**Kick-off: three-row diatonic button accordion**

Folk players and teachers ask us for a full-size three-row in G/C/F that they can play standing for an evening and carry by train. We plan 3,000 a year.

**Music**
- 31 right-hand buttons in rows of 10, 11 and 10, and 12 left-hand buttons for basses and chords. Each right-hand button gives one note on push and another on pull.
- Two voices on every right-hand note. The chart runs from G2 to A6, at A = 440 Hz.
- A thumb-worked air button lets the bellows move silently.

**Playing**
- Bellows stroke at least 380 mm. They must also fan open by 45 degrees.
- The arm pushes or pulls with up to 60 N. No note may sound unless its button is pressed.
- Every button needs 1 to 4 N and travels 3 to 6 mm.
- Within a right-hand row, the end buttons are at most 210 mm apart between centres. The outer rows are at most 36 mm apart.
- The left-hand strap adjusts by at least 20 mm.

**Carrying**
- Shut, it goes into our soft bag, 420 x 370 x 220 mm inside, with all fittings on. It must lock shut.
- Mass at most 5 kg.
- It takes standard 20 mm shoulder straps. Each strap fitting holds 100 N, and the left-hand end takes a 100 N push from the palm.

**Service and surroundings**
- A tuner must reach every reed without breaking a glued joint.
- It is used in rooms and on open-air stages, 5 to 35 °C, dry winter air to damp evenings.

**Making**
We are a general instrument maker with wood, metal and assembly shops. Outside firms offer machining, casting, moulding, press work, wire, textiles, leather, plating and standard hardware.

**Design reasoning**

## What 60 N of arm does to the air

The bellows work on an area between crest and valley. With a case section of 304 x 190 mm and folds 24 mm deep, that is (304 − 24) x (190 − 24) = 46,480 mm². So 60 N makes 1.3 kPa. On the push this tries to lift every closed valve, so each spring must beat it.

Filling the bag would allow about 346 x 215 mm. The same arm would then make only 1.0 kPa and play more quietly. I keep the smaller section.

Parts are drawn with the chin end down, so "top" parts are at the player's knee.

## Finding room for 92 reed plates

Two voices on 31 keys need 62 plates. The bass side needs 30: 12 for the basses with their octaves and 18 for three-note chords. Each plate carries a push and a pull tongue, 184 in all.

| Choice | Option | Sized | Result |
|---|---|---|---|
| Treble reeds | Flat on the board | 62 plates with 3 mm gaps need 49,800 mm²; the board has 46,480 | Does not fit |
| | On edge, on three blocks | 26 mm wide blocks, 40 mm apart | Chosen |
| Fold depth | 28 mm | Valleys reach 124 mm from the middle; block ends stand at 124.3 | Fouls |
| | 24 mm | 3.7 mm clear | Chosen |
| Number of folds | 14 | Stroke 360 mm | Too short |
| | 17 | Stroke 437 mm | Chosen |
| Treble levers | All centred on their buttons | Outer and inner rows share the same planes | Collide |
| | Shifted by a sixth of the pitch | 31 flat levers, 6.3 mm apart | Chosen |
| Notes | Constant strip, a length for each note | A different plate for nearly every pair | Too many dies |
| | Six lengths, ground to pitch | Six plates | Chosen |

The folds also set the shut gap. Eighteen stacked ridges and two frames hold the cases 72 mm apart. The tallest blocks reach 14 mm and 48 mm into the bellows, which leaves 10 mm between them.

## Reeds that start near their note

A plain steel blade sounds f = 827,000 h/L² (Hz, mm). Free lengths of 44, 32, 26, 21, 17 and 12 mm cover G2 to A6 with blades up to 0.47 mm thick. All start as 0.5 mm strip. The heel keeps that thickness, and the blade is ground as far as the slot's end. Side clearance in the slot is 0.05 mm. Leather flaps shut the idle slot on all but the smallest plates.

The plates are 2 mm aluminium. Their blanks total 125 cm³, or 0.33 kg; brass would be 1.06 kg and use up most of the mass margin.

## Turning a finger press through a right angle

The right hand presses toward the back, but the valves lift outward. A 2 mm aluminium bell crank does this in one piece. There is one shape per row, all on a 2.5 mm axle and guided by a slotted comb. The buttons stand at 19 mm pitch in rows 16 mm apart. One button with three sockets suits all three lever offsets.

The spring rate is Gd⁴/8D³n = 80,000 x 0.5⁴/(8 x 4.5³ x 6) = 1.14 N/mm. Fitted 4.5 mm short, the spring gives 5.1 N, and all rows have a 1:4 arm ratio: 1.3 N at the button, rising to 1.6 N. Felt ends the stroke.

Each treble pallet covers two 9 mm holes with 2.5 mm to spare. The farthest row is the weakest: 5.1 x 25/133.7 = 0.96 N on 127 mm², which holds to 7.5 kPa.

## The left hand: twelve buttons and a thumb

Bass buttons slide in the front wall. Their wire stems rock sprung cranks that uncover two holes for a bass and three for a chord. The air key is a rocker over a 36 x 18 mm port. Its spring seats the pallet with 3.1 x 30/45 = 2.1 N on 617 mm², good for 3.4 kPa. This is the weakest valve in the instrument.

## Bellows that both draw and fan

Stiff 0.7 mm cloth board forms the folds. Leather gussets close the valley corners, card carries the ridges round their corners, and cloth tape and steel guards cover them. Each fold opens from 3.2 to 28.9 mm, so the stroke is 17 x 25.7 = 437 mm. Opened only at one end, each fold turns 4.9 degrees, 83 in all.

The frames are pinned to the cases and squeeze a 2 mm foam gasket to 1.4 mm. Pulling the pins opens the instrument. Screwed cleats then release the reed blocks from their leather seals.

## Pieces, materials and what each process asks

| Pieces | Material | Process and its demands |
|---|---|---|
| Case walls, boards, covers, frames | Plywood | Routed: stock thicknesses, rounded inside corners |
| Comb, rails, ribs, cleats | Maple | Sawn, slotted, drilled in jigs |
| Reed blocks | Spruce | Routed chambers, 3.2 mm corners |
| Reed plates | Aluminium 5052 | Compound die, slots shaved: webs wider than the sheet is thick |
| Tongues | Spring steel | Blanked, set, ground |
| Key levers | Aluminium 5052 | Stamped; the single air lever is laser-cut |
| Grille | Aluminium 5052, 1 mm | Laser-cut, rolled at the nose, painted |
| Buttons, pallets | ABS | Moulded: drafted sides on the buttons; 96,000 treble buttons a year repay a mould |
| Axles, stems, strap brackets | Stainless 304 wire | Cut, bent |
| Springs | Spring steel | Coiled, closed ends |
| Folds, tapes | Stiffened board, cloth | Shaped over formers, trimmed |
| Gussets | Leather | Skived, shaped over formers |
| Seals, facings, flaps, pads, gaskets, cards | Leather, felt, foam, card | Steel-rule dies |
| Corner guards | Steel DC01 | Drawn from 0.3 mm strip, plated |
| Bellows pins | Steel C10C | Cold headed, plated |
| Hand strap, catches, grille mesh | Leather, cloth | Cut flat, creased over a form |
| Strap washers | Steel DC01 | Blanked, plated |

Bought parts are the screws, rivets, M4 nuts and washers, press studs, feet and glass stones.

## Order of assembly

1. Rivet the tongues, add the flaps and fix the plates to their blocks.
2. Glue each case round its board and lay the seal.
3. Bass case: glue in the ribs, lay the pallets, and screw on the rails with levers and stems. Add springs and buttons, clamp the blocks, and fit cover and hand strap.
4. Treble case: fit the brackets, clamp the blocks and lay the pallets. Bring in levers, axle, comb and springs together, then the buttons, keyboard cover and grille.
5. Build the bellows from one end card to the other; add gussets, tapes, guards, frames and gaskets.
6. Pin on both cases and fit the catches.

## Check against the brief

| Target | Verdict |
|---|---|
| Buttons, voices, note chart | Met: 31 + 12 + air; 98 to 1,760 Hz before final filing |
| Stroke 380 mm, fan 45° | Met by geometry: 437 mm, 83° |
| Silent keys at 60 N | Met: weakest valve 3.4 kPa against 1.3; 2.6 if half its land is counted |
| 1 to 4 N | Met by the springs alone: treble 1.3–1.6, bass 1.8–2.6, chords 1.6–2.2, air 2.1–3.4. Not shown on a 60 N push: air on the holes takes 0.22 N off the farthest treble row, leaving 1.07, and counting half the pallets' land too leaves about 0.85 there, 0.8 on chords and 1.0 on the air key, before friction. Stiffen the treble springs by 20%, and the spring shared by basses, chords and air key by 15% |
| Travel 3 to 6 mm | Met: 4.0 to 4.9 |
| Button spread 210 and 36 mm | Met: 190 and 32 |
| Strap adjustment 20 mm | Met: 26 |
| Bag 420 x 370 x 220 mm | Met: 369 over the hand strap, 328 over the brackets, 194 deep |
| Locks shut | To be tested: two snap catches |
| 5 kg | Met: 4.1 kg |
| 20 mm straps | Met: 21 mm between the bracket's washers, 26 between its legs |
| 100 N on fittings and left end | To be tested; the bracket is at about 120 MPa, the cover about 10 MPa if its full width shares the load |
| Reeds reachable | Met for the 92 outer tongues: pins and screws only. To be tested for the inner 92, which must be reached through the slots or by lifting their waxed plates |
| Climate | To be tested; the tongues are bare steel |

Trade-offs, and points still open before release:
- The bellows panels are parted at every ridge and rely on glue and tape. Their stiffness is unproved; a sample bellows must first carry 60 N when fully drawn.
- The treble row nearest the grille lifts its pallets only 0.79 of the button's stroke. At 3.8 mm that still opens 9 mm holes fully.
- Buttons run in unbushed holes, and that same row clears its holes by only about 0.15 mm when pressed. Paint or damp could close that gap, so the 15.5 mm holes must be widened.
- Long flaps have no backing springs and may be slow to close. If playing trials confirm it, springs must be added.
- The hand strap's screws pass through the end cover, so the strap comes off first.
- The grip of pressed buttons, pins and guards, and the rail screws' distance from the maple's edge, need trials.

design.py (build123d, millimetres) builds the pieces and their assembly, and ends with product, the parts list, where each made piece names the folder of its shop programs. Part 1 of 2:

FILE: design.py
"""Three-row diatonic button accordion: 31 treble buttons with two voices, 12 basses, bellows fanned."""
from math import atan2, cos, degrees, radians, sin, tan

from build123d import *


# Both cases: x runs outward from the gasket, y to the back, z along the keyboard. It stands upside down: in play its lower end is at the chin
HEIGHT, DEPTH = 304, 190
WALL, END, BOARD, GROOVE = 12, 25, 6, 4  # plywood thicknesses and the boards' grooves
EDGE_R, CORNER_R = 10, 12
TOP, SIDE = HEIGHT / 2, DEPTH / 2
IN_Y, IN_Z, LEDGE_Z = SIDE - WALL, TOP - WALL, TOP - END
PAST = 12  # how far an open rebate runs past the edge
FIT = 0.2  # play between wooden pieces
PIN_D, PIN_HOLE, PIN_LONG, PIN_POINT, PIN_HEAD, PIN_DOME, PIN_X = 2.2, 2.3, 20, 3, 4.4, 1.6, 7  # free in the case, tight in the frame
TREBLE_PINS, BASS_PINS = (-110, 110), (-110, -6, 110)
BACK_PINS = (-110, -37, 37, 110)
STONE_D, TREBLE_STONES, BASS_STONES = 5, ((16, -114), (6, -38), (6, 38), (16, 114)), ((14, -108), (7, 6), (14, 108))
SCREW, CLEAR, PILOT, SINK = 3, 3.2, 2.1, 6  # wood screws and their holes
SCREW_Z = (IN_Z + LEDGE_Z) / 2  # the middle of the ledges at top and bottom

# Bellows
FAN, FOLDS, HUB = 24.5, 17, 64  # each case leans FAN from the middle, about a line HUB under the bellows
HALF, RADIUS = FAN / FOLDS, HUB + TOP
PLEAT, VEE, VALLEY_R = 24, 26, 0.5  # depth, half angle and bottom radius of a fold
CARD, SKIN, TAPE, GUARD = 0.7, 0.4, 0.3, 0.3  # bellows board, gusset leather, tape and guard
PLY = CARD + SKIN
BITE = 0.08  # a guard's jaws pinch each side of the ridge
RIDGE, RIDGE_R = 2 * (PLY + TAPE + GUARD - BITE), 1.2  # over a guard
CREST, LAND, TAPE_DEEP, GUARD_DEEP = GUARD + TAPE, 7, 12, 4.5  # from the outline: the cards' edge and glued land, the tape and the guard
GUSSET_TIP, TAPE_END, GUARD_LEG, GUSSET, CARD_END, GUSSET_END = 3.5, 15, 19, 20, 30, 36  # from the corner; the gusset folds at GUSSET and laps on to GUSSET_END
OPEN, DRAW = 2, 4.9  # degrees that each fold opens further at the top, and at the bottom
FRAME, BAND, SPIGOT, GUARD_ROOM = 22, 6, 8, GUARD_DEEP + 0.5
GASKET, GASKET_WIDE, SQUEEZED = 2, 5, 1.4
NECK = PLY + BAND + SQUEEZED  # from the last ridge to the case

# Treble case, grille and keyboard
TREBLE_X, FRONT_X, SLOPE, NOSE_R = 92, 48, 6, 29
TREBLE_BOARD = 38
TREBLE_FACE = TREBLE_BOARD + BOARD
COVER, COVER_SKIN, COVER_R = 15, 4, 3
COVER_Y = IN_Y - COVER
NOSE_X = TREBLE_X - (COVER_Y + SIDE - NOSE_R) * tan(radians(SLOPE)) - NOSE_R / cos(radians(SLOPE))
GRILLE, GRILLE_X, GRILLE_R, MESH = 1, 32, 12, 0.3
GRILLE_SLOPE = (COVER_Y + SIDE - NOSE_R + NOSE_R * sin(radians(SLOPE))) / cos(radians(SLOPE)) - 0.5
SLOTS, SLOT_PITCH, SLOT_LONG, SLOT_WIDE, SLOT_ANGLE = 17, 13.5, 25, 7, 48
ROSE_AT, ROSE_ROW, ROSE_PITCH = 61, 62, 64  # middle row of rosettes up the slope, the half rows beside it, and their pitch
PETAL = [(2.5, 2.5, 2), (30, 2.5, 2), (27, 15, 12), (14, 27.5, 10), (2.5, 27.5, 2)]
GRILLE_SCREW, GRILLE_HOLE, GRILLE_PILOT = 2.2, 2.5, 1.6
FRONT_SCREWS, SLOPE_SCREWS = [(40, z) for z in (-121, 0, 121)], (23, 116)
KEYS_X, KEYS_ROOT, KEYS_TIP, KEYS_TAPER = 179, 147, 127, 7
KEYS_EDGE = [(104, KEYS_ROOT, 6), (116, KEYS_TIP + (KEYS_X - 116) * tan(radians(KEYS_TAPER)), 20), (KEYS_X, KEYS_TIP, EDGE_R)]
COVER_SCREWS = [(x, s * z) for x, z in ((105, 124), (164, 116)) for s in (-1, 1)]

# Treble action; rows from the grille outward
PITCH, ROW_X, ROW_KEYS = 19, (131, 147, 163), (10, 11, 10)
BUTTON_D, BUTTON_HIGH, BUTTON_PROUD, BUTTON_HOLE, BUTTON_LEAN = 14, 10, 7, 15.5, 0.4
STEM_WIDE, SOCKET, GRIP = 7, 7, 0.05
LEVER, LEVER_DEEP, BOSS, LEVER_SLOT, PEG, PEG_WIDE, TOE = 2, 5.5, 4, 2.2, 3, 3.5, 8
AXLE, AXLE_HOLE, AXLE_LONG = 2.5, 2.6, 222
PIVOT_X, PIVOT_Y = 63, IN_Y - AXLE_HOLE / 2
ROW_SHIFT, ROW_Y, ROW_SPRING = (PITCH / 6, 0, -PITCH / 6), (28, -12, -52), (17, 21, 25)  # lever beside its button; pallets; spring from the axle
COMB_LONG, COMB_DEEP, COMB_SLOT, COMB_SCREWS = 236, 21, 10, [(51, z) for z in (-110, -37, 37, 110)]
WELL_X, WELL_Z, WELL_DEEP, FELT, FELT_X = 172, 104, 7, 2, 120
SPRING_D, SEAT_D, SEAT_DEEP = 5, 5.5, 2
TREBLE_SPRING = {"wire": 0.5, "active_coils": 6, "free_length": 13.5, "fitted_length": WELL_DEEP + SEAT_DEEP}
TONE_D, PALLET_WIDE, FACING, PAD, PALLET, SADDLE, SADDLE_WALL = 9, 14, 0.5, 1.5, 2, 3, 1.4  # leather on felt on the pallet
PALLET_HIGH = FACING + PAD + PALLET

# Bass case and action; z points down here
BASS_X, BASS_FRONT, END_COVER = 70, 22, 4
BASS_BOARD = 16
BASS_FACE = BASS_BOARD + BOARD
SCOOP_X, SCOOP_ANGLE, SCOOP_FLAT, SCOOP_R = 34, 17, 62, 42
BASS_PITCH, BASS_KEYS, BASS_ROW_X, BASS_TOP = 19.5, 6, (45, 58), (-97, -93.5)  # bass notes inside, chords outside
BASS_BUTTON_D, BASS_BUTTON_HIGH, BASS_HOLE, BASS_STROKE = 10, 11, 10.6, 4
WIRE, WIRE_HOLE, WIRE_R, HOOK, HOOK_BACK = 2, 2.4, 2, 7, 5  # stems
HOOK_AT = HOOK / 2  # levers, ribs and reed blocks stand this far beside the buttons
BASS_PIVOT_X, BASS_PIVOT_Y, BASS_REACH, BASS_TAIL = 30, (-27, 48), (22, 35), (8.5, 14)
RAIL_LONG, RAIL_SIDES, RAIL_TOP, RAIL_SCREW = 34, (-7.5, 4.5), 5, -3.5  # from the axle
BASS_AXLE_LONG = 4 * BASS_PITCH + RAIL_LONG
BASS_SPRING = {"wire": 0.45, "active_coils": 7, "free_length": 16, "fitted_length": 11}
RIB, RIB_Z = 12, 74  # two ribs carry the end cover
AIR_X, AIR_Y, AIR_Z, AIR_ARM, AIR_SPRING, AIR_TURN = 46, -5, 101.5, 45, 30, 6  # the air key's axle, both its arms, its spring and its swing
AIR_LONG, AIR_WIDE, AIR_LAP, AIR_HOLE, AIR_LEAN, AIR_SCREWS = 36, 18, 3, 18, 1.5, (-7, 7)  # its port, and its button's hole under the thumb
VENT_D, VENTS = 8, [(y, 16 * k) for y in (-52, -38, 48, 62) for k in range(-3, 4)] + [(36 + 12 * j, AIR_Z + 12 * k) for j in range(4) for k in (-1, 0, 1)]
LID_SCREWS, FEET = [(y, s * SCREW_Z) for y in (-36, 46) for s in (-1, 1)], [(y, s * LEDGE_Z) for y in (-58, 68) for s in (-1, 1)]

# Tuning, push/pull from the chin to the knee. The tuner's last filing, which sets the second treble voice 15 cents sharp, is left out
A4, SCALE = 440, "C Db D Eb E F Gb G Ab A Bb B".split()
F_ROW = "Eb5/Db5 C4/E4 F4/G4 A4/Bb4 C5/D5 F5/E5 A5/G5 C6/Bb5 F6/D6 A6/E6"
C_ROW = "Gb4/Ab4 G3/B3 C4/D4 E4/F4 G4/A4 C5/B4 E5/D5 G5/F5 C6/A5 E6/B5 G6/D6"
G_ROW = "Db4/Eb4 G3/A3 B3/C4 D4/E4 G4/Gb4 B4/A4 D5/C5 G5/E5 B5/Gb5 D6/A5"
BASSES, OCTAVES = "G2/D3 C3/G2 F3/C3 E3/A2 A2/D3 Bb2/Bb2", "G3/D4 C4/G3 F4/C4 E4/A3 A3/D4 Bb3/Bb3"
ROOTS, THIRDS, FIFTHS = "G4/D4 C4/G4 F4/C4 E4/A4 A4/D4 Bb4/Bb4", "B4/Gb4 E4/B4 A4/E4 Ab4/C4 Db4/F4 D4/D4", "D4/A4 G4/D4 C4/G4 B4/E4 E4/A4 F4/F4"

# Reeds and their blocks
TONGUES = {44: 3.8, 32: 3.4, 26: 3.2, 21: 2.8, 17: 2.5, 12: 2.2}  # free length and width of the tongue in each size
STEEL = 827000  # a blade sounds STEEL x thickness / length squared, in Hz and mm
HEEL_GIVE = 1.2  # the heel flexes as far as the rivet, which adds up to this much to a blade's length
TONGUE, THICKEST, TONGUE_SET, TONGUE_PLAY, HEEL, HEEL_WIDE, SHOULDER = 0.5, 0.47, 1, 0.05, 7, 6, 2
PLATE, PLATE_WIDE, MARGIN, REED_Y, RIVET, RIVET_HOLE, RIVET_AT, VALVE = 2, 17, 3.5, 3.5, 1.6, 1.65, 4, 0.5
BLOCK, CHAMBER_WIDE, CHAMBER_DEEP, CHAMBER_R, SOLE, LAP, PORT_Y = 26, 14, 11.5, 3.2, 5, 1.5, 6.5
BLOCK_LOW, BLOCK_HIGH, BASS_HIGH, KNEE, LUG_HIGH, SEAL = 36, 51, 63, 15, 8, 1
CLEAT_LONG, CLEAT_WIDE, CLEAT_HIGH, CLEAT_GAP = 126, 12, 14, 2  # a cleat stands clear of the board, so its screws press the blocks on the leather

# Straps
LEATHER, WASHER_D, WASHER = 2, 18, 2
CATCH_X, CATCH_LONG, CATCH_ROOT, CATCH_TIP, CATCH_FLAT, CATCH_RISE, STRAP_R = 36, 124, 24, 18, 14, 15, 10
SEAM_IN, SEAM_WIDE, SEAM_DEEP = 2, 0.4, 0.3  # the line along a catch's edge
STUD_X, SNAP_D, SNAP_HOLE, SNAP_RIVET, SNAP_BEAD = 16, 15, 3.5, 3.3, 6  # 15 mm press stud
BRACKET_X, BRACKET_Y, BRACKET_HIGH, BRACKET_R, BRACKET_WIRE, BRACKET_HOLE = (20, 50), 62, 10, 6, 4, 4.2  # opening for a 20 mm shoulder strap
NUT_AF, THIN_NUT, LOCK_NUT, NUT_WASHER = 7, 2, 5, 0.8  # M4
HAND_Y, HAND_WIDE, HAND_HIGH, HAND_THICK, HAND_SCREWS, HAND_STEP = 5, 48, 45, 3, (-12, 12), 6.5


def spaced(count, pitch):
    return [(k - (count - 1) / 2) * pitch for k in range(count)]


def mirrored(corners):
    """An outline that is symmetric about its first axis, from its upper half."""
    return [*corners, *((x, -y, *r) for x, y, *r in reversed(corners))]


def box(x0, y0, x1, y1, *r):
    return [(x0, y0, *r), (x1, y0, *r), (x1, y1, *r), (x0, y1, *r)]


def shape(corners):
    """A face through corners (x, y) or (x, y, radius)."""
    with BuildSketch() as face:
        Polygon(*(c[:2] for c in corners), align=None)
        for x, y, r in (c for c in corners if len(c) == 3):
            fillet(face.vertices().sort_by_distance((x, y, 0))[0], r)
    return face.sketch


def across(y):
    """The plane at y, with x and z as its axes; it faces the front."""
    return Plane.XZ.offset(-y)


def prism(corners, plane, amount, holes=()):
    """An outline with round holes (x, y, diameter), extruded from a plane."""
    with BuildPart() as solid:
        with BuildSketch(plane):
            add(shape(corners))
            for x, y, d in holes:
                with Locations((x, y)):
                    Circle(d / 2, mode=Mode.SUBTRACT)
        extrude(amount=amount)
    return solid.part


def drill(plane, points, d, depth, sink=0):
    """Holes into the piece that is being built, from the face on plane."""
    with Locations(*(plane.location * Pos(*p) for p in points)):
        CounterSinkHole(d / 2, sink / 2, depth, 90) if sink else Cylinder(d / 2, 2 * depth, mode=Mode.SUBTRACT)


def turned(profile):
    with BuildPart() as solid:
        with BuildSketch(Plane.XZ):
            add(shape(profile))
        revolve(axis=Axis.Z)
    return solid.part


# Bellows

def rim(inset, radius=None):
    """The outline of the cases in y and z, drawn in by inset."""
    return box(inset - SIDE, inset - TOP, SIDE - inset, TOP - inset, radius or EDGE_R - inset)


def fan(angle):
    """From the middle of a fold or ridge to one that stands at this angle in the fan."""
    return Pos(0, 0, -RADIUS) * Rot(0, angle, 0) * Pos(0, 0, RADIUS)


SIDES = {"front": (Plane((0, -SIDE, 0), (1, 0, 0), (0, 0, 1)), TOP), "back": (Plane((0, SIDE, 0), (1, 0, 0), (0, 0, -1)), TOP),
         "top": (Plane((0, 0, TOP), (1, 0, 0), (0, 1, 0)), SIDE), "bottom": (Plane((0, 0, -TOP), (1, 0, 0), (0, -1, 0)), SIDE),
         "top corner": (Plane((0, GUSSET / 2 - SIDE, TOP - GUSSET / 2), (1, 0, 0), (0, 1, 1)), GUSSET),
         "bottom corner": (Plane((0, GUSSET / 2 - SIDE, GUSSET / 2 - TOP), (1, 0, 0), (0, -1, 1)), GUSSET)}  # y of each plane points into the bellows; half lengths


def valley_section(skin):
    radius = VALLEY_R + skin
    apex = PLEAT - VALLEY_R - PLY + radius / sin(radians(VEE))
    wide = (apex + PLEAT) * tan(radians(VEE))
    return [(-wide, -PLEAT), (wide, -PLEAT), (0, apex, radius)]


def valley(skin, *sides, section=None):
    """The air in a valley along these sides and corners, grown by skin into the wall: first the gusset, then the card."""
    gap = [(RADIUS + z) * tan(radians(HALF)) - (PLY - skin) / cos(radians(HALF)) for z in (-TOP - 1, TOP + 1)]
    with BuildPart() as air:
        for plane, half in map(SIDES.get, sides):
            add(prism(section or valley_section(skin), plane.offset(-half), 2 * half))
        add(prism([(-gap[0], -TOP - 1), (gap[0], -TOP - 1), (gap[1], TOP + 1), (-gap[1], TOP + 1)], across(SIDE + 1), DEPTH + 2), mode=Mode.INTERSECT)
    return air.part


def make_fold(side):
    """One pleat of a side, as it stands in the fan; its lands are glued back to back to those of the next. The panels are parted at each ridge"""
    plane, half = SIDES[side]
    with BuildPart() as card:
        add(valley(PLY, side))
        add(valley(SKIN, side), mode=Mode.SUBTRACT)
        add(prism(box(-PLEAT, CREST, PLEAT, PLEAT), plane.offset(CARD_END - half), 2 * (half - CARD_END)), mode=Mode.INTERSECT)
    return card.part


CORNER_FLAT = Plane((0, 0, 0), (0, 1, 1), (1, 0, 0))  # a ridge's corner, from the centre of its radius, with x and y along its sides


def corner_band(outside, inside, leg):
    """An angle between two depths from the outline."""
    outer, inner, end = EDGE_R - outside, EDGE_R - inside, EDGE_R - leg
    return [(end, outer), (end, inner), (inner, inner, inner), (inner, end), (outer, end), (outer, outer, outer)]


def make_corner_card(plies):
    """Carries the lands round a corner and gives the guard a solid core; gussets and tapes are glued over its butts with the folds."""
    return prism(corner_band(CREST, LAND, CARD_END), CORNER_FLAT.offset(-plies * CARD / 2), plies * CARD)


def make_gusset(end):
    """Leather that closes a corner of a valley: glued all round, onto two folds and two corner cards, with its tips in the guards."""
    up, sides = 1 if end == "top" else -1, ("front", end, f"{end} corner")
    with BuildPart() as gusset:
        add(valley(SKIN, *sides))
        add(valley(0, *sides), mode=Mode.SUBTRACT)
        add(prism(box(GUSSET_TIP - SIDE, up * (TOP - GUSSET_TIP), GUSSET_END - SIDE, up * (TOP - GUSSET_END)), Plane.YZ.offset(-PLEAT), 2 * PLEAT), mode=Mode.INTERSECT)
    return gusset.part


def ridge_form(side, folds, grow, deep, end):
    """The outside of a ridge, grown by grow: its lands, the gussets on their ends, and the rounded seats of the guards. Where it has no fold beside it, it has the end card."""
    plane, half = SIDES[side]
    left, right = (2 * RIDGE if way in folds else PLY + grow for way in (-1, 1))
    tip, seat, lap = half - end, half - GUARD_LEG - grow, half - GUSSET_END - grow
    with BuildPart() as form:
        for skin, top, a, b in ((SKIN, CREST, -seat, seat), (0, GUSSET_TIP, -seat, -lap), (0, GUSSET_TIP, lap, seat), (0, CREST, -tip, -seat), (0, CREST, seat, tip)):
            slab = prism(box(-left, top - grow, right, deep), plane.offset(a), b - a) - [fan(way * HALF) * valley(skin - grow, side) for way in folds]
            ridge = slab.solids().sort_by_distance(plane.offset(a).origin)[0]
            crest = ridge.edges().filter_by(Axis(plane.origin, plane.z_dir)).group_by(Axis(plane.origin, plane.y_dir))[0]
            add(ridge.fillet(RIDGE_R - CREST + grow, crest) if tip in (-a, b) else ridge)
    return form.part


def make_tape(side, folds=(-1, 1)):
    """Cloth over a ridge; its ends lie in the guards."""
    with BuildPart() as tape:
        add(ridge_form(side, folds, TAPE, TAPE_DEEP, TAPE_END))
        add(ridge_form(side, folds, 0, TAPE_DEEP, TAPE_END), mode=Mode.SUBTRACT)
    return tape.part


def guard_form(inset):
    """The corner of a ridge, drawn in by inset; z points to the corner from the centre of its radius."""
    tip = (EDGE_R - inset) * 2 ** 0.5
    with BuildPart() as form:
        add(prism([(-PLEAT, tip - PLEAT), (PLEAT, tip - PLEAT), (0, tip, EDGE_R - inset)], Plane.YZ.offset(inset - RIDGE / 2), RIDGE - 2 * inset))
        fillet(form.edges().filter_by(Axis.X, reverse=True).filter_by(lambda e: e.center().Z > tip - PLEAT + 1), RIDGE_R - inset)
    return form.part


def make_guard():
    """Pinched onto the ends of two tapes, with the gussets and the corner card inside them."""
    with BuildPart() as guard:
        add(guard_form(0))
        add(guard_form(GUARD), mode=Mode.SUBTRACT)
        add(prism(corner_band(-1, GUARD_DEEP, GUARD_LEG), CORNER_FLAT.offset(-RIDGE), 2 * RIDGE), mode=Mode.INTERSECT)
    return guard.part


def make_end_card():
    """Fills the outer half of the last ridge and is glued to the frame"""
    with BuildPart() as card:
        add(prism(rim(RIDGE_R), Plane.YZ, PLY))
        add(prism(rim(PLEAT, 6), Plane.YZ, PLY), mode=Mode.SUBTRACT)
    return card.part


FRAME_X, FRAME_WINDOW = -BAND - SQUEEZED, rim(WALL + SPIGOT, 6)


def make_frame():
    with BuildPart() as frame:
        add(prism(rim(0), Plane.YZ.offset(-SQUEEZED), TAPE + GUARD - BAND))
        add(prism(rim(GUARD_ROOM), Plane.YZ.offset(-SQUEEZED), TAPE - BAND))  # the end tapes are glued to this step
        add(prism(rim(WALL + FIT, 3), Plane.YZ.offset(FRAME_X), FRAME))  # spigot into the case
        add(prism(FRAME_WINDOW, Plane.YZ.offset(FRAME_X), FRAME), mode=Mode.SUBTRACT)
        drill(across(-IN_Y), [(PIN_X, z) for z in BASS_PINS], PIN_D, WALL)
        drill(across(IN_Y), [(PIN_X, z) for z in BACK_PINS], PIN_D, WALL)
    return frame.part


def make_gasket():
    """Drawn free; the pinned case squeezes it by 30%."""
    with BuildPart() as gasket:
        add(prism(rim(0), Plane.YZ.offset(-SQUEEZED), GASKET))
        add(prism(rim(GASKET_WIDE), Plane.YZ.offset(-SQUEEZED), GASKET), mode=Mode.SUBTRACT)
    return gasket.part


PIN_PROFILE = [(0, -PIN_LONG), (0.6, -PIN_LONG), ((PIN_D + GRIP) / 2, PIN_POINT - PIN_LONG), ((PIN_D + GRIP) / 2, 0), (PIN_HEAD / 2, 0), (PIN_HEAD / 2, PIN_DOME, 1.4), (0, PIN_DOME)]


def make_pin():
    return turned(PIN_PROFILE)



def on_slope(s, z=0, out=0):
    """The place on the sloping face, s up from the nose: x up the slope, z out of the face."""
    a = radians(SLOPE)
    normal, up = Vector(cos(a), -sin(a), 0), Vector(sin(a), cos(a), 0)
    return Plane(Vector(NOSE_X, NOSE_R - SIDE, z) + normal * (NOSE_R + out) + up * s, up, normal)


def nose(out, start, end):
    """The line round the front and up the slope, standing out from the case."""
    knee = NOSE_X + (NOSE_R + out) * tan(radians(45 - SLOPE / 2))
    tip = on_slope(end, out=out).origin
    return [(start, -SIDE - out), (knee, -SIDE - out, NOSE_R + out), (tip.X, tip.Y)]


TREBLE_OUTLINE = [*nose(0, 0, 0)[:2], (TREBLE_X, COVER_Y, 50), (TREBLE_X, SIDE, CORNER_R), (0, SIDE)]
TREBLE_REBATE = [(-PAST, -SIDE - PAST, 6), (FRONT_X + 6, -SIDE - PAST, 6), (FRONT_X + 6, -IN_Y, 6), (TREBLE_FACE, -IN_Y), (TREBLE_FACE, IN_Y),
                 (TREBLE_X + PAST, IN_Y, 6), (TREBLE_X + PAST, SIDE + PAST, 6), (-PAST, SIDE + PAST, 6)]


def case_end(outline, rebate, up):
    """Top (1) or bottom (-1) of a case: rounded outside, rebated inside for the walls and the board."""
    with BuildPart() as end:
        add(prism(outline, Plane.XY.offset(up * TOP), -up * END))
        outer = end.faces().sort_by(Axis.Z)[-1 if up > 0 else 0]
        fillet(outer.edges().filter_by(lambda e: e.center().X > 1), EDGE_R)
        add(prism(rebate, Plane.XY.offset(up * IN_Z), -up * END), mode=Mode.SUBTRACT)
    return end.part

def make_treble_end(up):
    with BuildPart() as end:
        add(case_end(TREBLE_OUTLINE, TREBLE_REBATE, up))
        outside = Plane.XY.offset(up * TOP)
        drill(outside, [(x, BRACKET_Y) for x in BRACKET_X], BRACKET_HOLE, END)
        drill(Plane.YZ.offset(TREBLE_FACE), [(y, z) for y, z in cleat_screws("Treble") if z * up > 0], PILOT, 15)
        drill(outside, [(CATCH_X, 0)], PILOT, 10)
        drill(on_slope(0, up * SCREW_Z), [(s, 0) for s in SLOPE_SCREWS], GRILLE_PILOT, 7)
    return end.part


def groove(x):
    return box(x, -IN_Z - PAST, x + BOARD, IN_Z + PAST)


def make_treble_front():
    with BuildPart() as wall:
        add(prism(box(0, -IN_Z, FRONT_X, IN_Z), across(-IN_Y), WALL, [(PIN_X, z, PIN_HOLE) for z in TREBLE_PINS]))
        add(prism(groove(TREBLE_BOARD), across(-IN_Y), GROOVE), mode=Mode.SUBTRACT)
        drill(across(-SIDE), FRONT_SCREWS, GRILLE_PILOT, 6.5)
    return wall.part


BUTTONS = [(row, z) for row in range(3) for z in spaced(ROW_KEYS[row], PITCH)]
LEVERS = [(row, z + ROW_SHIFT[row]) for row, z in BUTTONS]
BACK_OUTLINE = mirrored([(0, IN_Z), (TREBLE_X + 2, IN_Z, 6), (TREBLE_X + 8, KEYS_ROOT, 3), *KEYS_EDGE])
BACK_WELL = box(PIVOT_X - BOSS - 2, -WELL_Z, WELL_X, WELL_Z, 6)
SPRING_SEATS = [(PIVOT_X + ROW_SPRING[row], z) for row, z in LEVERS]


def make_treble_back():
    """The back wall runs on as the base of the keyboard."""
    with BuildPart() as wall:
        add(prism(BACK_OUTLINE, across(SIDE), WALL, [(PIN_X, z, PIN_HOLE) for z in BACK_PINS]))
        add(prism(groove(TREBLE_BOARD), across(IN_Y), -GROOVE), mode=Mode.SUBTRACT)
        add(prism(BACK_WELL, across(IN_Y), -WELL_DEEP), mode=Mode.SUBTRACT)
        drill(across(IN_Y + WELL_DEEP), SPRING_SEATS, SEAT_D, SEAT_DEEP)
        drill(Plane((0, SIDE, 0), (1, 0, 0), (0, 1, 0)), COMB_SCREWS + COVER_SCREWS, CLEAR, WALL, SINK)
    return wall.part


COVER_OUTLINE = mirrored([(TREBLE_X, KEYS_ROOT), *KEYS_EDGE])
COVER_WELL = box(TREBLE_X - PAST, -WELL_Z, WELL_X, WELL_Z, 6)
COVER_HOLES = [(ROW_X[row] + BUTTON_LEAN, z) for row, z in BUTTONS]


def make_keyboard_cover():
    with BuildPart() as cover:
        add(prism(COVER_OUTLINE, across(IN_Y), COVER))
        fillet(cover.faces().sort_by(Axis.Y)[0].edges().filter_by(lambda e: e.center().X > TREBLE_X + 1), COVER_R)
        add(prism(COVER_WELL, across(IN_Y), COVER - COVER_SKIN), mode=Mode.SUBTRACT)
        drill(across(COVER_Y), COVER_HOLES, BUTTON_HOLE, COVER_SKIN)
        drill(across(IN_Y), COVER_SCREWS, PILOT, 10)
    return cover.part


BOARD_OUTLINE = box(-IN_Y - GROOVE, -IN_Z, IN_Y + GROOVE, IN_Z)


def make_treble_board():
    return prism(BOARD_OUTLINE, Plane.YZ.offset(TREBLE_BOARD), BOARD, [(*p, TONE_D) for p in tone_holes("Treble")] + [(*p, CLEAR) for p in cleat_screws("Treble")])


def petals():
    """The openings in the grille's slope: four rosettes, and half rosettes between them on both sides."""
    quarters = [(ROSE_AT, z, u, v) for z in spaced(4, ROSE_PITCH) for u in (-1, 1) for v in (-1, 1)]
    quarters += [(ROSE_AT - u * ROSE_ROW, z + v * -ROSE_PITCH / 2, u, v) for z in spaced(4, ROSE_PITCH) for u in (-1, 1) for v in (-1, 1)]
    return [[(s + u * x, z + v * y, r) for x, y, r in PETAL] for s, z, u, v in quarters]


def skin(inside, thickness, start, end, half):
    """A sheet that follows the nose and the slope."""
    return prism(nose(inside, start, end) + nose(inside + thickness, start, end)[::-1], Plane.XY.offset(-half), 2 * half)


def make_grille():
    with BuildPart() as grille:
        add(skin(0, GRILLE, GRILLE_X, GRILLE_SLOPE, IN_Z))
        fillet(grille.edges().filter_by(Axis.Y).group_by(Axis.X)[0], GRILLE_R)
        for petal in petals():
            add(prism(petal, on_slope(0, out=-1), GRILLE + 2), mode=Mode.SUBTRACT)
        with BuildSketch(Plane((NOSE_X, NOSE_R - SIDE, 0), (sin(radians(SLOT_ANGLE)), cos(radians(SLOT_ANGLE)), 0), (cos(radians(SLOT_ANGLE)), -sin(radians(SLOT_ANGLE)), 0))):
            with GridLocations(0, SLOT_PITCH, 1, SLOTS):
                SlotOverall(SLOT_LONG, SLOT_WIDE)
        extrude(amount=2 * NOSE_R, mode=Mode.SUBTRACT)
        drill(across(-SIDE), FRONT_SCREWS, GRILLE_HOLE, 2)
        drill(on_slope(0), [(s, z) for s in SLOPE_SCREWS for z in (-SCREW_Z, SCREW_Z)], GRILLE_HOLE, 2)
    return grille.part


def make_mesh():
    return skin(-MESH, MESH, FRONT_X + FIT, GRILLE_SLOPE - 2, LEDGE_Z - 0.5)


# Treble action

COMB_TOP = PIVOT_X - BOSS - 1 + COMB_SLOT


def make_comb():
    """Guides the levers; the axle lies in its groove, which the back wall shuts at both ends."""
    with BuildPart() as comb:
        add(prism(box(TREBLE_FACE, -COMB_LONG / 2, COMB_TOP, COMB_LONG / 2), across(IN_Y), COMB_DEEP))
        with Locations(*((COMB_TOP, IN_Y, z) for _, z in LEVERS)):
            Box(2 * COMB_SLOT, 2 * COMB_DEEP, LEVER_SLOT, mode=Mode.SUBTRACT)
        with BuildSketch(across(IN_Y)):
            with Locations((PIVOT_X, 0)):
                SlotOverall(AXLE_LONG + 2, AXLE_HOLE, rotation=90)
        extrude(amount=AXLE_HOLE, mode=Mode.SUBTRACT)
        drill(across(IN_Y), COMB_SCREWS, PILOT, 15)
    return comb.part


def make_axle(long):
    with BuildPart() as axle:
        Cylinder(AXLE / 2, long)
        chamfer(axle.edges().filter_by(GeomType.CIRCLE), 0.3)
    return axle.part


def treble_lever_outline(row):
    """A bell crank about the origin: the button's stem at the end of x, the pallet's toe at the end of -y. The spring sticks on its peg."""
    stem, toe, spring = ROW_X[row] - PIVOT_X, ROW_Y[row] - PIVOT_Y, ROW_SPRING[row]
    sole, top = TREBLE_FACE + PALLET_HIGH - PIVOT_X, COVER_Y - BUTTON_PROUD + BUTTON_HIGH - SOCKET - PIVOT_Y
    back, arm = IN_Y - PIVOT_Y, LEVER_DEEP - BOSS
    return [(sole, toe - TOE / 2, 1), (arm, toe - TOE / 2, 4), (arm, back - LEVER_DEEP, 4), (stem - STEM_WIDE / 2, back - LEVER_DEEP, 1), (stem - STEM_WIDE / 2, top, 1),
            (stem + STEM_WIDE / 2, top, 1), (stem + STEM_WIDE / 2, back, 1), (spring + PEG_WIDE / 2, back), (spring + PEG_WIDE / 2, back + PEG, 1), (spring - PEG_WIDE / 2, back + PEG, 1),
            (spring - PEG_WIDE / 2, back), (2 * BOSS, back, 2), (BOSS - 1, BOSS, 2), (-BOSS, BOSS, BOSS), (-BOSS, toe + TOE / 2, 2), (sole, toe + TOE / 2, 1)]


def make_treble_lever(row):
    return prism(treble_lever_outline(row), Plane.XY.offset(-LEVER / 2), LEVER, [(0, 0, AXLE_HOLE)])


def button(d, high):
    """A drafted button with a low dome, standing on z = 0."""
    top, dome = d / 2 - high * tan(radians(1)), d / 14
    with BuildPart() as knob:
        with BuildSketch(Plane.XZ):
            with BuildLine():
                Polyline((0, high), (0, 0), (d / 2, 0), (top, high - dome))
                TangentArc((0, high), (top, high - dome), tangent=(1, 0))
            make_face()
        revolve(axis=Axis.Z)
        fillet(knob.edges().filter_by(GeomType.CIRCLE).filter_by(Plane.XY).sort_by(Axis.Z)[-1], d / 10)
    return knob.part


def make_treble_button():
    """Three sockets, one for the lever of each row."""
    with BuildPart() as knob:
        add(button(BUTTON_D, BUTTON_HIGH))
        with BuildSketch():
            with Locations(*((0, y) for y in ROW_SHIFT)):
                Rectangle(STEM_WIDE + FIT, LEVER + FIT)
        extrude(amount=SOCKET, taper=0.6, mode=Mode.SUBTRACT)
    return knob.part


PALLETS = {"pair": (2 * PORT_Y + PALLET_WIDE, PALLET_WIDE), "chord": (2 * PITCH + PALLET_WIDE, PALLET_WIDE), "air": (AIR_LONG + 2 * AIR_LAP, AIR_WIDE + 2 * AIR_LAP)}


def pallet_outline(kind):
    long, wide = PALLETS[kind]
    return box(-long / 2, -wide / 2, long / 2, wide / 2, 2)


def make_pallet(kind):
    """It lies on its holes when the lever's toe is waxed between its two cheeks, and so beds flat."""
    with BuildPart() as pallet:
        add(prism(pallet_outline(kind), Plane.XY.offset(FACING + PAD), PALLET))
        with BuildSketch(Plane.XY.offset(PALLET_HIGH)):
            with GridLocations(0, LEVER + FIT + SADDLE_WALL, 1, 2):
                RectangleRounded(TOE + 2 * SADDLE_WALL, SADDLE_WALL, 0.5)
        extrude(amount=SADDLE)
    return pallet.part


def make_pad(kind):
    return prism(pallet_outline(kind), Plane.XY.offset(FACING), PAD)


def make_facing(kind):
    return prism(pallet_outline(kind), Plane.XY, FACING)


def make_spring(sizes):
    with BuildPart() as spring:
        with BuildSketch():
            Circle(SPRING_D / 2)
            Circle(SPRING_D / 2 - sizes["wire"], mode=Mode.SUBTRACT)
        extrude(amount=sizes["fitted_length"])
    return spring.part


FELT_OUTLINE = box(FELT_X, 1 - WELL_Z, WELL_X - 1, WELL_Z - 1, 6)


def make_key_felt():
    return prism(FELT_OUTLINE, across(IN_Y + WELL_DEEP), FELT)


# Reeds and their blocks. A plate lies along x from the tongues' tips to their heels

def plate_long(size):
    return size + HEEL + 2 * MARGIN


def plate_cuts(size):
    """Outline, slots and rivet holes."""
    half = TONGUES[size] / 2 + TONGUE_PLAY
    return (box(0, -PLATE_WIDE / 2, plate_long(size), PLATE_WIDE / 2, 1), [box(MARGIN - TONGUE_PLAY, y - half, MARGIN + size, y + half, 0.2) for y in (-REED_Y, REED_Y)],
            [(MARGIN + size + RIVET_AT, y, RIVET_HOLE) for y in (-REED_Y, REED_Y)])


def make_plate(size):
    outline, slots, holes = plate_cuts(size)
    with BuildPart() as plate:
        add(prism(outline, Plane.XY.offset(-PLATE / 2), PLATE, holes))
        for slot in slots:
            add(prism(slot, Plane.XY.offset(-PLATE / 2), PLATE), mode=Mode.SUBTRACT)
    return plate.part


def hertz(note):
    return A4 * 2 ** (int(note[-1]) - 4 + (SCALE.index(note[:-1]) - SCALE.index("A")) / 12)


def blade(size, note):
    """The thickness at which a tongue sounds its note."""
    plain = hertz(note) * size ** 2 / STEEL
    return plain * (1 + HEEL_GIVE * (plain / TONGUE) ** 2 / size) ** 2


def tongue_outline(size):
    return mirrored([(-size, TONGUES[size] / 2, 0.2), (0.5, TONGUES[size] / 2, 1.5), (SHOULDER, HEEL_WIDE / 2, 1), (HEEL, HEEL_WIDE / 2, 1.5)])


def make_tongue(size, note):
    """The root is at the origin. The blade is ground to its note as far as the slot's end, and set up from the plate so that air can start it. The wheel's corner radius is left out"""
    def ground(x):
        return x, blade(size, note) - (x + 1) * tan(radians(TONGUE_SET))
    tip = ground(-size - 2)
    side = [(HEEL, 0), (-1, 0), (tip[0], tip[1] - blade(size, note)), tip, ground(0), (0, TONGUE), (HEEL, TONGUE)]
    with BuildPart() as tongue:
        add(prism(tongue_outline(size), Plane.XY, 2, [(RIVET_AT, 0, RIVET_HOLE)]))
        add(prism(side, across(HEEL), 2 * HEEL), mode=Mode.INTERSECT)
    return tongue.part


def valve_outline(size):
    return box(-size - 1, -TONGUES[size] / 2 - 1, RIVET_AT - RIVET, TONGUES[size] / 2 + 1, 1.5)


def make_valve(size):
    """A flap that is glued at the root end and shuts the idle slot."""
    return prism(valve_outline(size), Plane.XY, VALVE)


def chambers(places, *voices):
    """(x, side, reed size, push and pull notes): each pair of notes takes the longest tongues that the strip allows."""
    pairs = [(x, side, pair.split("/")) for side, voice in zip((1, -1), voices) for x, pair in zip(places, voice.split())]
    return [(x, side, max(size for size in TONGUES if blade(size, max(notes, key=hertz)) <= THICKEST), notes) for x, side, notes in pairs]


BASS_Z, BASS_PALLET_Y = spaced(BASS_KEYS, BASS_PITCH), [y - reach for y, reach in zip(BASS_PIVOT_Y, BASS_REACH)]

# A block lies along x with its sole on y = 0: its case, its y there, its heights at both ends, and its chambers
BLOCKS = {name: ("Treble", ROW_Y[row], (BLOCK_LOW, BLOCK_HIGH), chambers([z for r, z in LEVERS if r == row], notes, notes))
          for row, (name, notes) in enumerate(zip("FCG", (F_ROW, C_ROW, G_ROW)))}
BLOCKS |= {"Bass": ("Bass", BASS_PALLET_Y[0], (BASS_HIGH, BASS_HIGH), chambers(BASS_Z[::-1], BASSES, OCTAVES)),
           "Chord": ("Bass", BASS_PALLET_Y[1] - PITCH + PORT_Y, (BLOCK_HIGH, BLOCK_HIGH), chambers(BASS_Z[::-1], ROOTS, FIFTHS)),
           "Thirds": ("Bass", BASS_PALLET_Y[1] + PITCH + PORT_Y, (BLOCK_HIGH, BLOCK_HIGH), chambers(BASS_Z[::-1], THIRDS))}
BEDS = {"Treble": (TREBLE_BOARD, 0, SCREW_Z), "Bass": (BASS_BOARD, HOOK_AT, RIB_Z)}  # in each case: the board's x, the blocks' middle, and the cleats from there


def block_rows(case):
    return sorted(y for c, y, *_ in BLOCKS.values() if c == case)


def tone_holes(case):
    return [(y - side * PORT_Y, BEDS[case][1] + x) for c, y, _, reeds in BLOCKS.values() if c == case for x, side, *_ in reeds]


def between(rows):
    return [(a + b) / 2 for a, b in zip(rows, rows[1:])]


def cleat_screws(case):
    _, middle, half = BEDS[case]
    return [(y, middle + z) for z in (-half, half) for y in between(block_rows(case))]


def block_outline(name):
    case, _, (low, high), _ = BLOCKS[name]
    tip, root = BEDS[case][2] + CLEAT_WIDE / 2, BEDS[case][2] - CLEAT_WIDE / 2 - CHAMBER_R
    lug = [(tip, 0), (tip, LUG_HIGH), (root, LUG_HIGH, CHAMBER_R)]
    return [*lug, (root, low, 2), *[(-KNEE, high)] * (low < high), (-root, high, 2), *((-x, *rest) for x, *rest in lug[::-1])]


def chamber(size, x=0):
    return box(x - CHAMBER_WIDE / 2, SOLE, x + CHAMBER_WIDE / 2, SOLE + plate_long(size) - 2 * LAP, CHAMBER_R)


def make_block(name):
    with BuildPart() as block:
        add(prism(block_outline(name), Plane.XY.offset(-BLOCK / 2), BLOCK))
        add([prism(chamber(size, x), Plane.XY.offset(side * BLOCK / 2), -side * CHAMBER_DEEP) for x, side, size, _ in BLOCKS[name][3]], mode=Mode.SUBTRACT)
        drill(Plane.XZ, [(x, side * PORT_Y) for x, side, *_ in BLOCKS[name][3]], TONE_D, SOLE + CHAMBER_R)
    return block.part


def seal_cuts(case):
    """Outline and holes; the screws of the bass rails can be reached through it."""
    (_, middle, half), rows = BEDS[case], block_rows(case)
    holes = [(*p, TONE_D) for p in tone_holes(case)] + [(*p, CLEAR) for p in cleat_screws(case)] + [(*p, SINK + 1) for p in RAIL_SCREWS if case == "Bass"]
    return box(rows[0] - BLOCK / 2 - 2, middle - half - CLEAT_WIDE / 2, rows[-1] + BLOCK / 2 + 2, middle + half + CLEAT_WIDE / 2, 2), holes


def make_seal(case):
    """Soft leather on the board, under the blocks' soles."""
    outline, holes = seal_cuts(case)
    return prism(outline, Plane.YZ.offset(BEDS[case][0]), -SEAL, holes)


NOTCH = SEAL + LUG_HIGH - CLEAT_GAP


def make_cleat(case):
    """Clamps the lugs of three blocks; screwed from the bellows side, through the board into a ledge or a rib."""
    rows = block_rows(case)
    with BuildPart() as cleat:
        with Locations(((rows[0] + rows[-1]) / 2, 0)):
            Box(CLEAT_LONG, CLEAT_WIDE, CLEAT_HIGH, align=(Align.CENTER, Align.CENTER, Align.MIN))
        with Locations(*((x, 0) for x in rows)):
            Box(BLOCK + 2 * FIT, CLEAT_WIDE, 2 * NOTCH, mode=Mode.SUBTRACT)
        drill(Plane.XY.offset(CLEAT_HIGH), [(x, 0) for x in between(rows)], CLEAR, CLEAT_HIGH, SINK)
    return cleat.part


# Bass case

BASS_OUTLINE = [(0, -SIDE), (BASS_X, -SIDE, CORNER_R), (BASS_X, SIDE, CORNER_R), (0, SIDE)]
BASS_LEDGE = box(BASS_FACE, BASS_FRONT - SIDE, BASS_X - END_COVER, IN_Y)
STRAP_SCREWS = [(HAND_Y + y, s * SCREW_Z) for y in HAND_SCREWS for s in (-1, 1)]
BASS_FLOOR = [top + BASS_BUTTON_HIGH + BASS_STROKE + 0.1 for top in BASS_TOP]  # where the buttons stop, with room for the gate's mark
BASS_LEVERS, RAIL_Z = [(row, z + HOOK_AT) for row in (0, 1) for z in BASS_Z], [z + HOOK_AT for z in spaced(3, 2 * BASS_PITCH)]


def make_bass_end(up):
    with BuildPart() as end:
        add(case_end(BASS_OUTLINE, box(-PAST, -DEPTH, DEPTH, DEPTH), up))
        add(prism(BASS_LEDGE, Plane.XY.offset(up * IN_Z), up * (WALL - END)))
        drill(Plane.XY.offset(up * TOP), [(STUD_X, 0)], PILOT, 10)
        drill(Plane.YZ.offset(BASS_X - END_COVER), [(y, z) for y, z in LID_SCREWS + STRAP_SCREWS if z * up > 0], PILOT, 18)
    return end.part


def bass_wall(way, thick):
    """The front (-1) or back (1) wall, rounded at its outer edge and grooved for the board."""
    with BuildPart() as wall:
        add(prism([(0, way * SIDE), (BASS_X, way * SIDE, CORNER_R), (BASS_X, 0), (0, 0)], Plane.XY.offset(-IN_Z), 2 * IN_Z))
        split(bisect_by=across(way * (SIDE - thick)), keep=Keep.BOTTOM if way > 0 else Keep.TOP)
        add(prism(groove(BASS_BOARD), across(way * (IN_Y + GROOVE)), way * thick), mode=Mode.SUBTRACT)
        drill(across(way * SIDE), [(PIN_X, z) for z in (BACK_PINS if way > 0 else BASS_PINS)], PIN_HOLE, thick)
    return wall.part


SCOOP = Plane((SCOOP_X, -SIDE, 0), (0, 0, 1), (cos(radians(SCOOP_ANGLE)), sin(radians(SCOOP_ANGLE)), 0))  # y points out of the wall

FRONT_REBATE = box(-PAST, -IN_Z - PAST, BASS_FACE, IN_Z + PAST)


def make_bass_front():
    with BuildPart() as wall:
        add(bass_wall(-1, BASS_FRONT))
        add(prism(FRONT_REBATE, across(-IN_Y), -WALL), mode=Mode.SUBTRACT)
        with BuildSketch(SCOOP):
            RectangleRounded(2 * (SCOOP_FLAT + SCOOP_R), 3 * SCOOP_R, SCOOP_R, align=(Align.CENTER, Align.MIN))
        extrude(amount=BASS_X, both=True, mode=Mode.SUBTRACT)
        for x, floor in zip(BASS_ROW_X, BASS_FLOOR):
            drill(across(-SIDE), [(x, z) for z in BASS_Z], BASS_HOLE, SIDE + floor)
            drill(across(-SIDE), [(x, z) for z in BASS_Z], WIRE_HOLE, BASS_FRONT)
    return wall.part


def make_bass_back():
    return bass_wall(1, WALL)


BASS_SEATS = [(BASS_PIVOT_Y[row] + BASS_TAIL[row], z) for row, z in BASS_LEVERS] + [(AIR_Y - AIR_SPRING, AIR_Z)]
RAIL_SCREWS, AIR_RAIL_SCREWS = [(y + RAIL_SCREW, z) for y in BASS_PIVOT_Y for z in RAIL_Z], [(AIR_Y + RAIL_SCREW, AIR_Z + z) for z in AIR_SCREWS]
AIR_PORT = box(AIR_Y + AIR_ARM - AIR_LONG / 2, AIR_Z - AIR_WIDE / 2, AIR_Y + AIR_ARM + AIR_LONG / 2, AIR_Z + AIR_WIDE / 2, 6)


def make_bass_board():
    with BuildPart() as board:
        add(prism(BOARD_OUTLINE, Plane.YZ.offset(BASS_BOARD), BOARD, [(*p, TONE_D) for p in tone_holes("Bass")] + [(*p, CLEAR) for p in cleat_screws("Bass")]))
        add(prism(AIR_PORT, Plane.YZ.offset(BASS_BOARD), BOARD), mode=Mode.SUBTRACT)
        drill(Plane.YZ.offset(BASS_FACE), BASS_SEATS, SEAT_D, SEAT_DEEP)
        drill(Plane((BASS_BOARD, 0, 0), (0, 1, 0), (-1, 0, 0)), [(y, -z) for y, z in RAIL_SCREWS + AIR_RAIL_SCREWS], CLEAR, BOARD, SINK)
    return board.part


def make_rib():
    with BuildPart() as rib:
        add(prism(BASS_LEDGE, Plane.XY.offset(-RIB / 2), RIB))
        drill(Plane.YZ.offset(BASS_FACE), [(y, 0) for y in between(block_rows("Bass"))], PILOT, 15)
    return rib.part


AIR_BUTTON_HOLE = (AIR_Y - AIR_ARM - AIR_LEAN, AIR_Z)
LID_OUTLINE = box(BASS_FRONT - SIDE + FIT, FIT - IN_Z, IN_Y - FIT, IN_Z - FIT)


def make_end_cover():
    with BuildPart() as cover:
        add(prism(LID_OUTLINE, Plane.YZ.offset(BASS_X), -END_COVER, [(*p, VENT_D) for p in VENTS] + [(*p, CLEAR) for p in STRAP_SCREWS] + [(*AIR_BUTTON_HOLE, AIR_HOLE)]))
        drill(Plane.YZ.offset(BASS_X), LID_SCREWS, CLEAR, END_COVER, SINK)
    return cover.part


# Bass action but for the buttons

SPRING_TOP = BASS_FACE - SEAT_DEEP + BASS_SPRING["fitted_length"]


def peg(x, y):
    """The part of an outline, going toward -y, that holds a spring."""
    return [(x, y + PEG), (x, y + PEG_WIDE / 2), (x - PEG, y + PEG_WIDE / 2, 1), (x - PEG, y - PEG_WIDE / 2, 1), (x, y - PEG_WIDE / 2)]


def bass_lever_outline(row):
    """A crank about the origin: the stem's eye at the end of x, the toe toward -y, the spring's tail toward +y."""
    eye, toe, tail = BASS_ROW_X[row] - BASS_PIVOT_X + BOSS + 1, -BASS_REACH[row], BASS_TAIL[row]
    sole, seat = BASS_FACE + PALLET_HIGH - BASS_PIVOT_X, SPRING_TOP - BASS_PIVOT_X
    return [(sole, toe - TOE / 2, 1), (LEVER_DEEP, toe - TOE / 2, 4), (LEVER_DEEP, -BOSS, 2), (eye, -BOSS, 3), (eye, BOSS, 3), (LEVER_DEEP, BOSS, 2), (LEVER_DEEP, tail + PEG, 2),
            *peg(seat, tail), (seat, BOSS), (-BOSS, BOSS, 3.5), (-BOSS, -BOSS, 2.5), (0, -BOSS, 1), (0, toe + TOE / 2, 1), (sole, toe + TOE / 2, 1)]


def bass_eye(row):
    x = BASS_ROW_X[row] - BASS_PIVOT_X
    return box(x - 1.2, -WIRE / 2 - 0.1, x + 1.9, WIRE / 2 + 0.1, 1)


def make_bass_lever(row):
    with BuildPart() as lever:
        add(prism(bass_lever_outline(row), Plane.XY.offset(-LEVER / 2), LEVER, [(0, 0, AXLE_HOLE)]))
        add(prism(bass_eye(row), Plane.XY.offset(-LEVER / 2), LEVER), mode=Mode.SUBTRACT)
    return lever.part


AIR_BUTTON_X = BASS_X + BUTTON_PROUD - BUTTON_HIGH


def air_lever_outline():
    """A rocker about the origin: toward -y the button's stem, over a foot that stops on the board; toward +y the toe."""
    top, sole, seat = AIR_BUTTON_X + SOCKET - AIR_X, BASS_FACE + PALLET_HIGH - AIR_X, SPRING_TOP - AIR_X
    outer, inner = -AIR_ARM - STEM_WIDE / 2, STEM_WIDE / 2 - AIR_ARM
    foot = (BASS_FACE + 1 - AIR_X - (outer + 1) * sin(radians(AIR_TURN))) / cos(radians(AIR_TURN)) - 1
    return [(top, outer, 1), (top, inner, 1), (BOSS, inner, 2), (BOSS, AIR_ARM + TOE / 2, 4), (sole, AIR_ARM + TOE / 2, 1), (sole, AIR_ARM - TOE / 2, 1), (-BOSS, AIR_ARM - TOE / 2, 2),
            (-BOSS, PEG - AIR_SPRING, 2), *peg(seat, -AIR_SPRING), (seat, inner, 1), (foot, inner, 1), (foot, outer, 1)]


def make_air_lever():
    return prism(air_lever_outline(), Plane.XY.offset(-LEVER / 2), LEVER, [(0, 0, AXLE_HOLE)])


RAILS = {"Bass": (BASS_FACE - BASS_PIVOT_X, spaced(2, BASS_PITCH), (0,)), "Air": (BASS_FACE - AIR_X, (0,), AIR_SCREWS)}  # the sole from the axle, slots and screws


def make_rail(name):
    """A bearing block for one or two levers, screwed on through the board; the axle is tight in it."""
    sole, slots, screws = RAILS[name]
    with BuildPart() as rail:
        add(prism(box(sole, RAIL_SIDES[0], RAIL_TOP, RAIL_SIDES[1]), Plane.XY.offset(-RAIL_LONG / 2), RAIL_LONG, [(0, 0, AXLE - GRIP)]))
        with Locations(*((0, 0, z) for z in slots)):
            Box(2 * RAIL_TOP, RAIL_LONG, LEVER_SLOT, mode=Mode.SUBTRACT)
        drill(Plane.YZ.offset(sole), [(RAIL_SCREW, z) for z in screws], PILOT, 11)
    return rail.part


def stem_long(row):
    return BASS_PIVOT_Y[row] - BASS_TOP[row] - BASS_BUTTON_HIGH + SOCKET


def make_stem(row, hook=((0, 0, HOOK), (0, -HOOK_BACK, HOOK))):
    """Wire from the button to the lever; the origin is at the corner of its hook, whose end is bent back behind the lever."""
    with BuildPart() as stem:
        with BuildLine():
            FilletPolyline((0, -stem_long(row), 0), (0, 0, 0), *hook, radius=WIRE_R)
        with BuildSketch(across(-stem_long(row))):
            Circle(WIRE / 2)
        sweep()
        chamfer(stem.edges().filter_by(GeomType.CIRCLE).sort_by(Axis.Y)[0], 0.3)
    return stem.part


def make_bass_button():
    with BuildPart() as knob:
        add(button(BASS_BUTTON_D, BASS_BUTTON_HIGH))
        drill(Plane.XY, [(0, 0)], WIRE - GRIP, SOCKET)
    return knob.part


# Straps and their fittings

CATCH_RUN = (CATCH_LONG - 2 * CATCH_FLAT) * cos(radians(CATCH_RISE))
CATCH_END, CATCH_HIGH = CATCH_RUN + 2 * CATCH_FLAT, CATCH_RUN * tan(radians(CATCH_RISE))


def strap(under, thickness, plan, holes):
    """Leather above the line under, rounded at its bends, and cut to a plan."""
    turns = [atan2(b[1] - a[1], b[0] - a[0]) for a, b in zip(under, under[1:])]
    bends = list(zip(under[1:-1], turns, turns[1:]))
    lower = [(*p, STRAP_R + thickness * (b > a)) for p, a, b in bends]
    upper = [(x - thickness * sin((a + b) / 2) / cos((b - a) / 2), z + thickness * cos((a + b) / 2) / cos((b - a) / 2), STRAP_R + thickness * (b < a)) for (x, z), a, b in bends]
    side = [under[0], *lower, under[-1], (under[-1][0], under[-1][1] + thickness), *upper[::-1], (under[0][0], under[0][1] + thickness)]
    with BuildPart() as leather:
        add(prism(side, across(HAND_WIDE), 2 * HAND_WIDE))
        add(prism(plan, Plane.XY, DEPTH, holes), mode=Mode.INTERSECT)
    return leather.part


def catch_plan(inset=0):
    root, tip = CATCH_ROOT / 2 - inset, CATCH_TIP / 2 - inset
    return mirrored([(-root, root, root - 1), (CATCH_END / 3, root, 100), (CATCH_END * 0.6, tip, 100), (CATCH_END + 12 - inset, tip, tip - 1)])


def make_catch():
    under = [(-CATCH_ROOT, 0), (CATCH_FLAT, 0), (CATCH_FLAT + CATCH_RUN, CATCH_HIGH), (CATCH_END + CATCH_TIP, CATCH_HIGH)]
    with BuildPart() as seam:
        add(prism(catch_plan(SEAM_IN - SEAM_WIDE / 2), Plane.XY, DEPTH))
        add(prism(catch_plan(SEAM_IN + SEAM_WIDE / 2), Plane.XY, DEPTH), mode=Mode.SUBTRACT)
        add(strap(under, LEATHER - SEAM_DEEP, catch_plan(), []), mode=Mode.SUBTRACT)
    with BuildPart() as catch:
        add(strap(under, LEATHER, catch_plan(), [(0, 0, CLEAR), (CATCH_END, 0, SNAP_HOLE)]))
        add(seam.part, mode=Mode.SUBTRACT)
    return catch.part


def make_hand_strap():
    """Two spare rows of holes at each end shorten it to the player's wrist"""
    half = [(IN_Z + PAST, 0), (IN_Z - 28, 0), (40, HAND_HIGH)]
    holes = [(s * (SCREW_Z - k * HAND_STEP), y, CLEAR) for s in (-1, 1) for k in range(3) for y in HAND_SCREWS]
    return strap([(-x, z) for x, z in half] + half[::-1], HAND_THICK, box(-IN_Z - 2, -HAND_WIDE / 2, IN_Z + 2, HAND_WIDE / 2, 6), holes)


def make_washer(d=WASHER_D, hole=CLEAR, thick=WASHER):
    with BuildPart() as washer:
        Cylinder(d / 2, thick, align=(Align.CENTER, Align.CENTER, Align.MIN))
        Hole(hole / 2)
    return washer.part


BRACKET_LEGS = (WALL + 7.5, END + 7.5)


def make_bracket():
    """A wire bridge for the shoulder straps; both legs are threaded M4, with a washer and a nut on each side of the wall."""
    with BuildPart() as bracket:
        with BuildLine():
            FilletPolyline((BRACKET_X[0], 0, -BRACKET_LEGS[0]), *((x, 0, BRACKET_HIGH) for x in BRACKET_X), (BRACKET_X[1], 0, -BRACKET_LEGS[1]), radius=BRACKET_R)
        with BuildSketch(Plane((BRACKET_X[0], 0, -BRACKET_LEGS[0]))):
            Circle(BRACKET_WIRE / 2)
        sweep()
    return bracket.part


# Bought parts

def make_wood_screw(long):
    return turned([(0, 0), (SCREW, 0), (SCREW / 2, -SCREW / 2), (SCREW / 2, 1.2 * SCREW - long), (0.1, -long), (0, -long)])


def make_pan_screw(d, long):
    with BuildPart() as screw:
        add(turned([(0, -long), (0.1 * d, -long), (d / 2, 0.8 * d - long), (d / 2, 0), (0.95 * d, 0), (0.95 * d, 0.8 * d, 0.45 * d), (0, 0.8 * d)]))
        with Locations(*(Pos(0, 0, 0.8 * d) * Rot(0, 0, a) for a in (0, 90))):
            Box(d, 0.2 * d, 0.7 * d, mode=Mode.SUBTRACT)
    return screw.part


def make_rivet():
    grip, head, high = PLATE + TONGUE, 1.4, 0.95
    return turned([(0, high), (0.5, high), (head, 0), (RIVET / 2, 0), (RIVET / 2, -grip), (head, -grip), (0.5, -grip - high), (0, -grip - high)])


def make_nut(high):
    with BuildPart() as nut:
        with BuildSketch():
            RegularPolygon(NUT_AF / 2, 6, major_radius=False)
            Circle(BRACKET_WIRE / 2, mode=Mode.SUBTRACT)
        extrude(amount=high)
    return nut.part


def make_snap_cap():
    r = SNAP_RIVET / 2
    return turned([(0, 2), (SNAP_D / 2, 2, 1.7), (SNAP_D / 2, 0), (r, 0), (r, -LEATHER - 0.4), (r + 0.3, -LEATHER - 0.4), (r + 0.3, -LEATHER - 0.75), (0, -LEATHER - 0.75)])
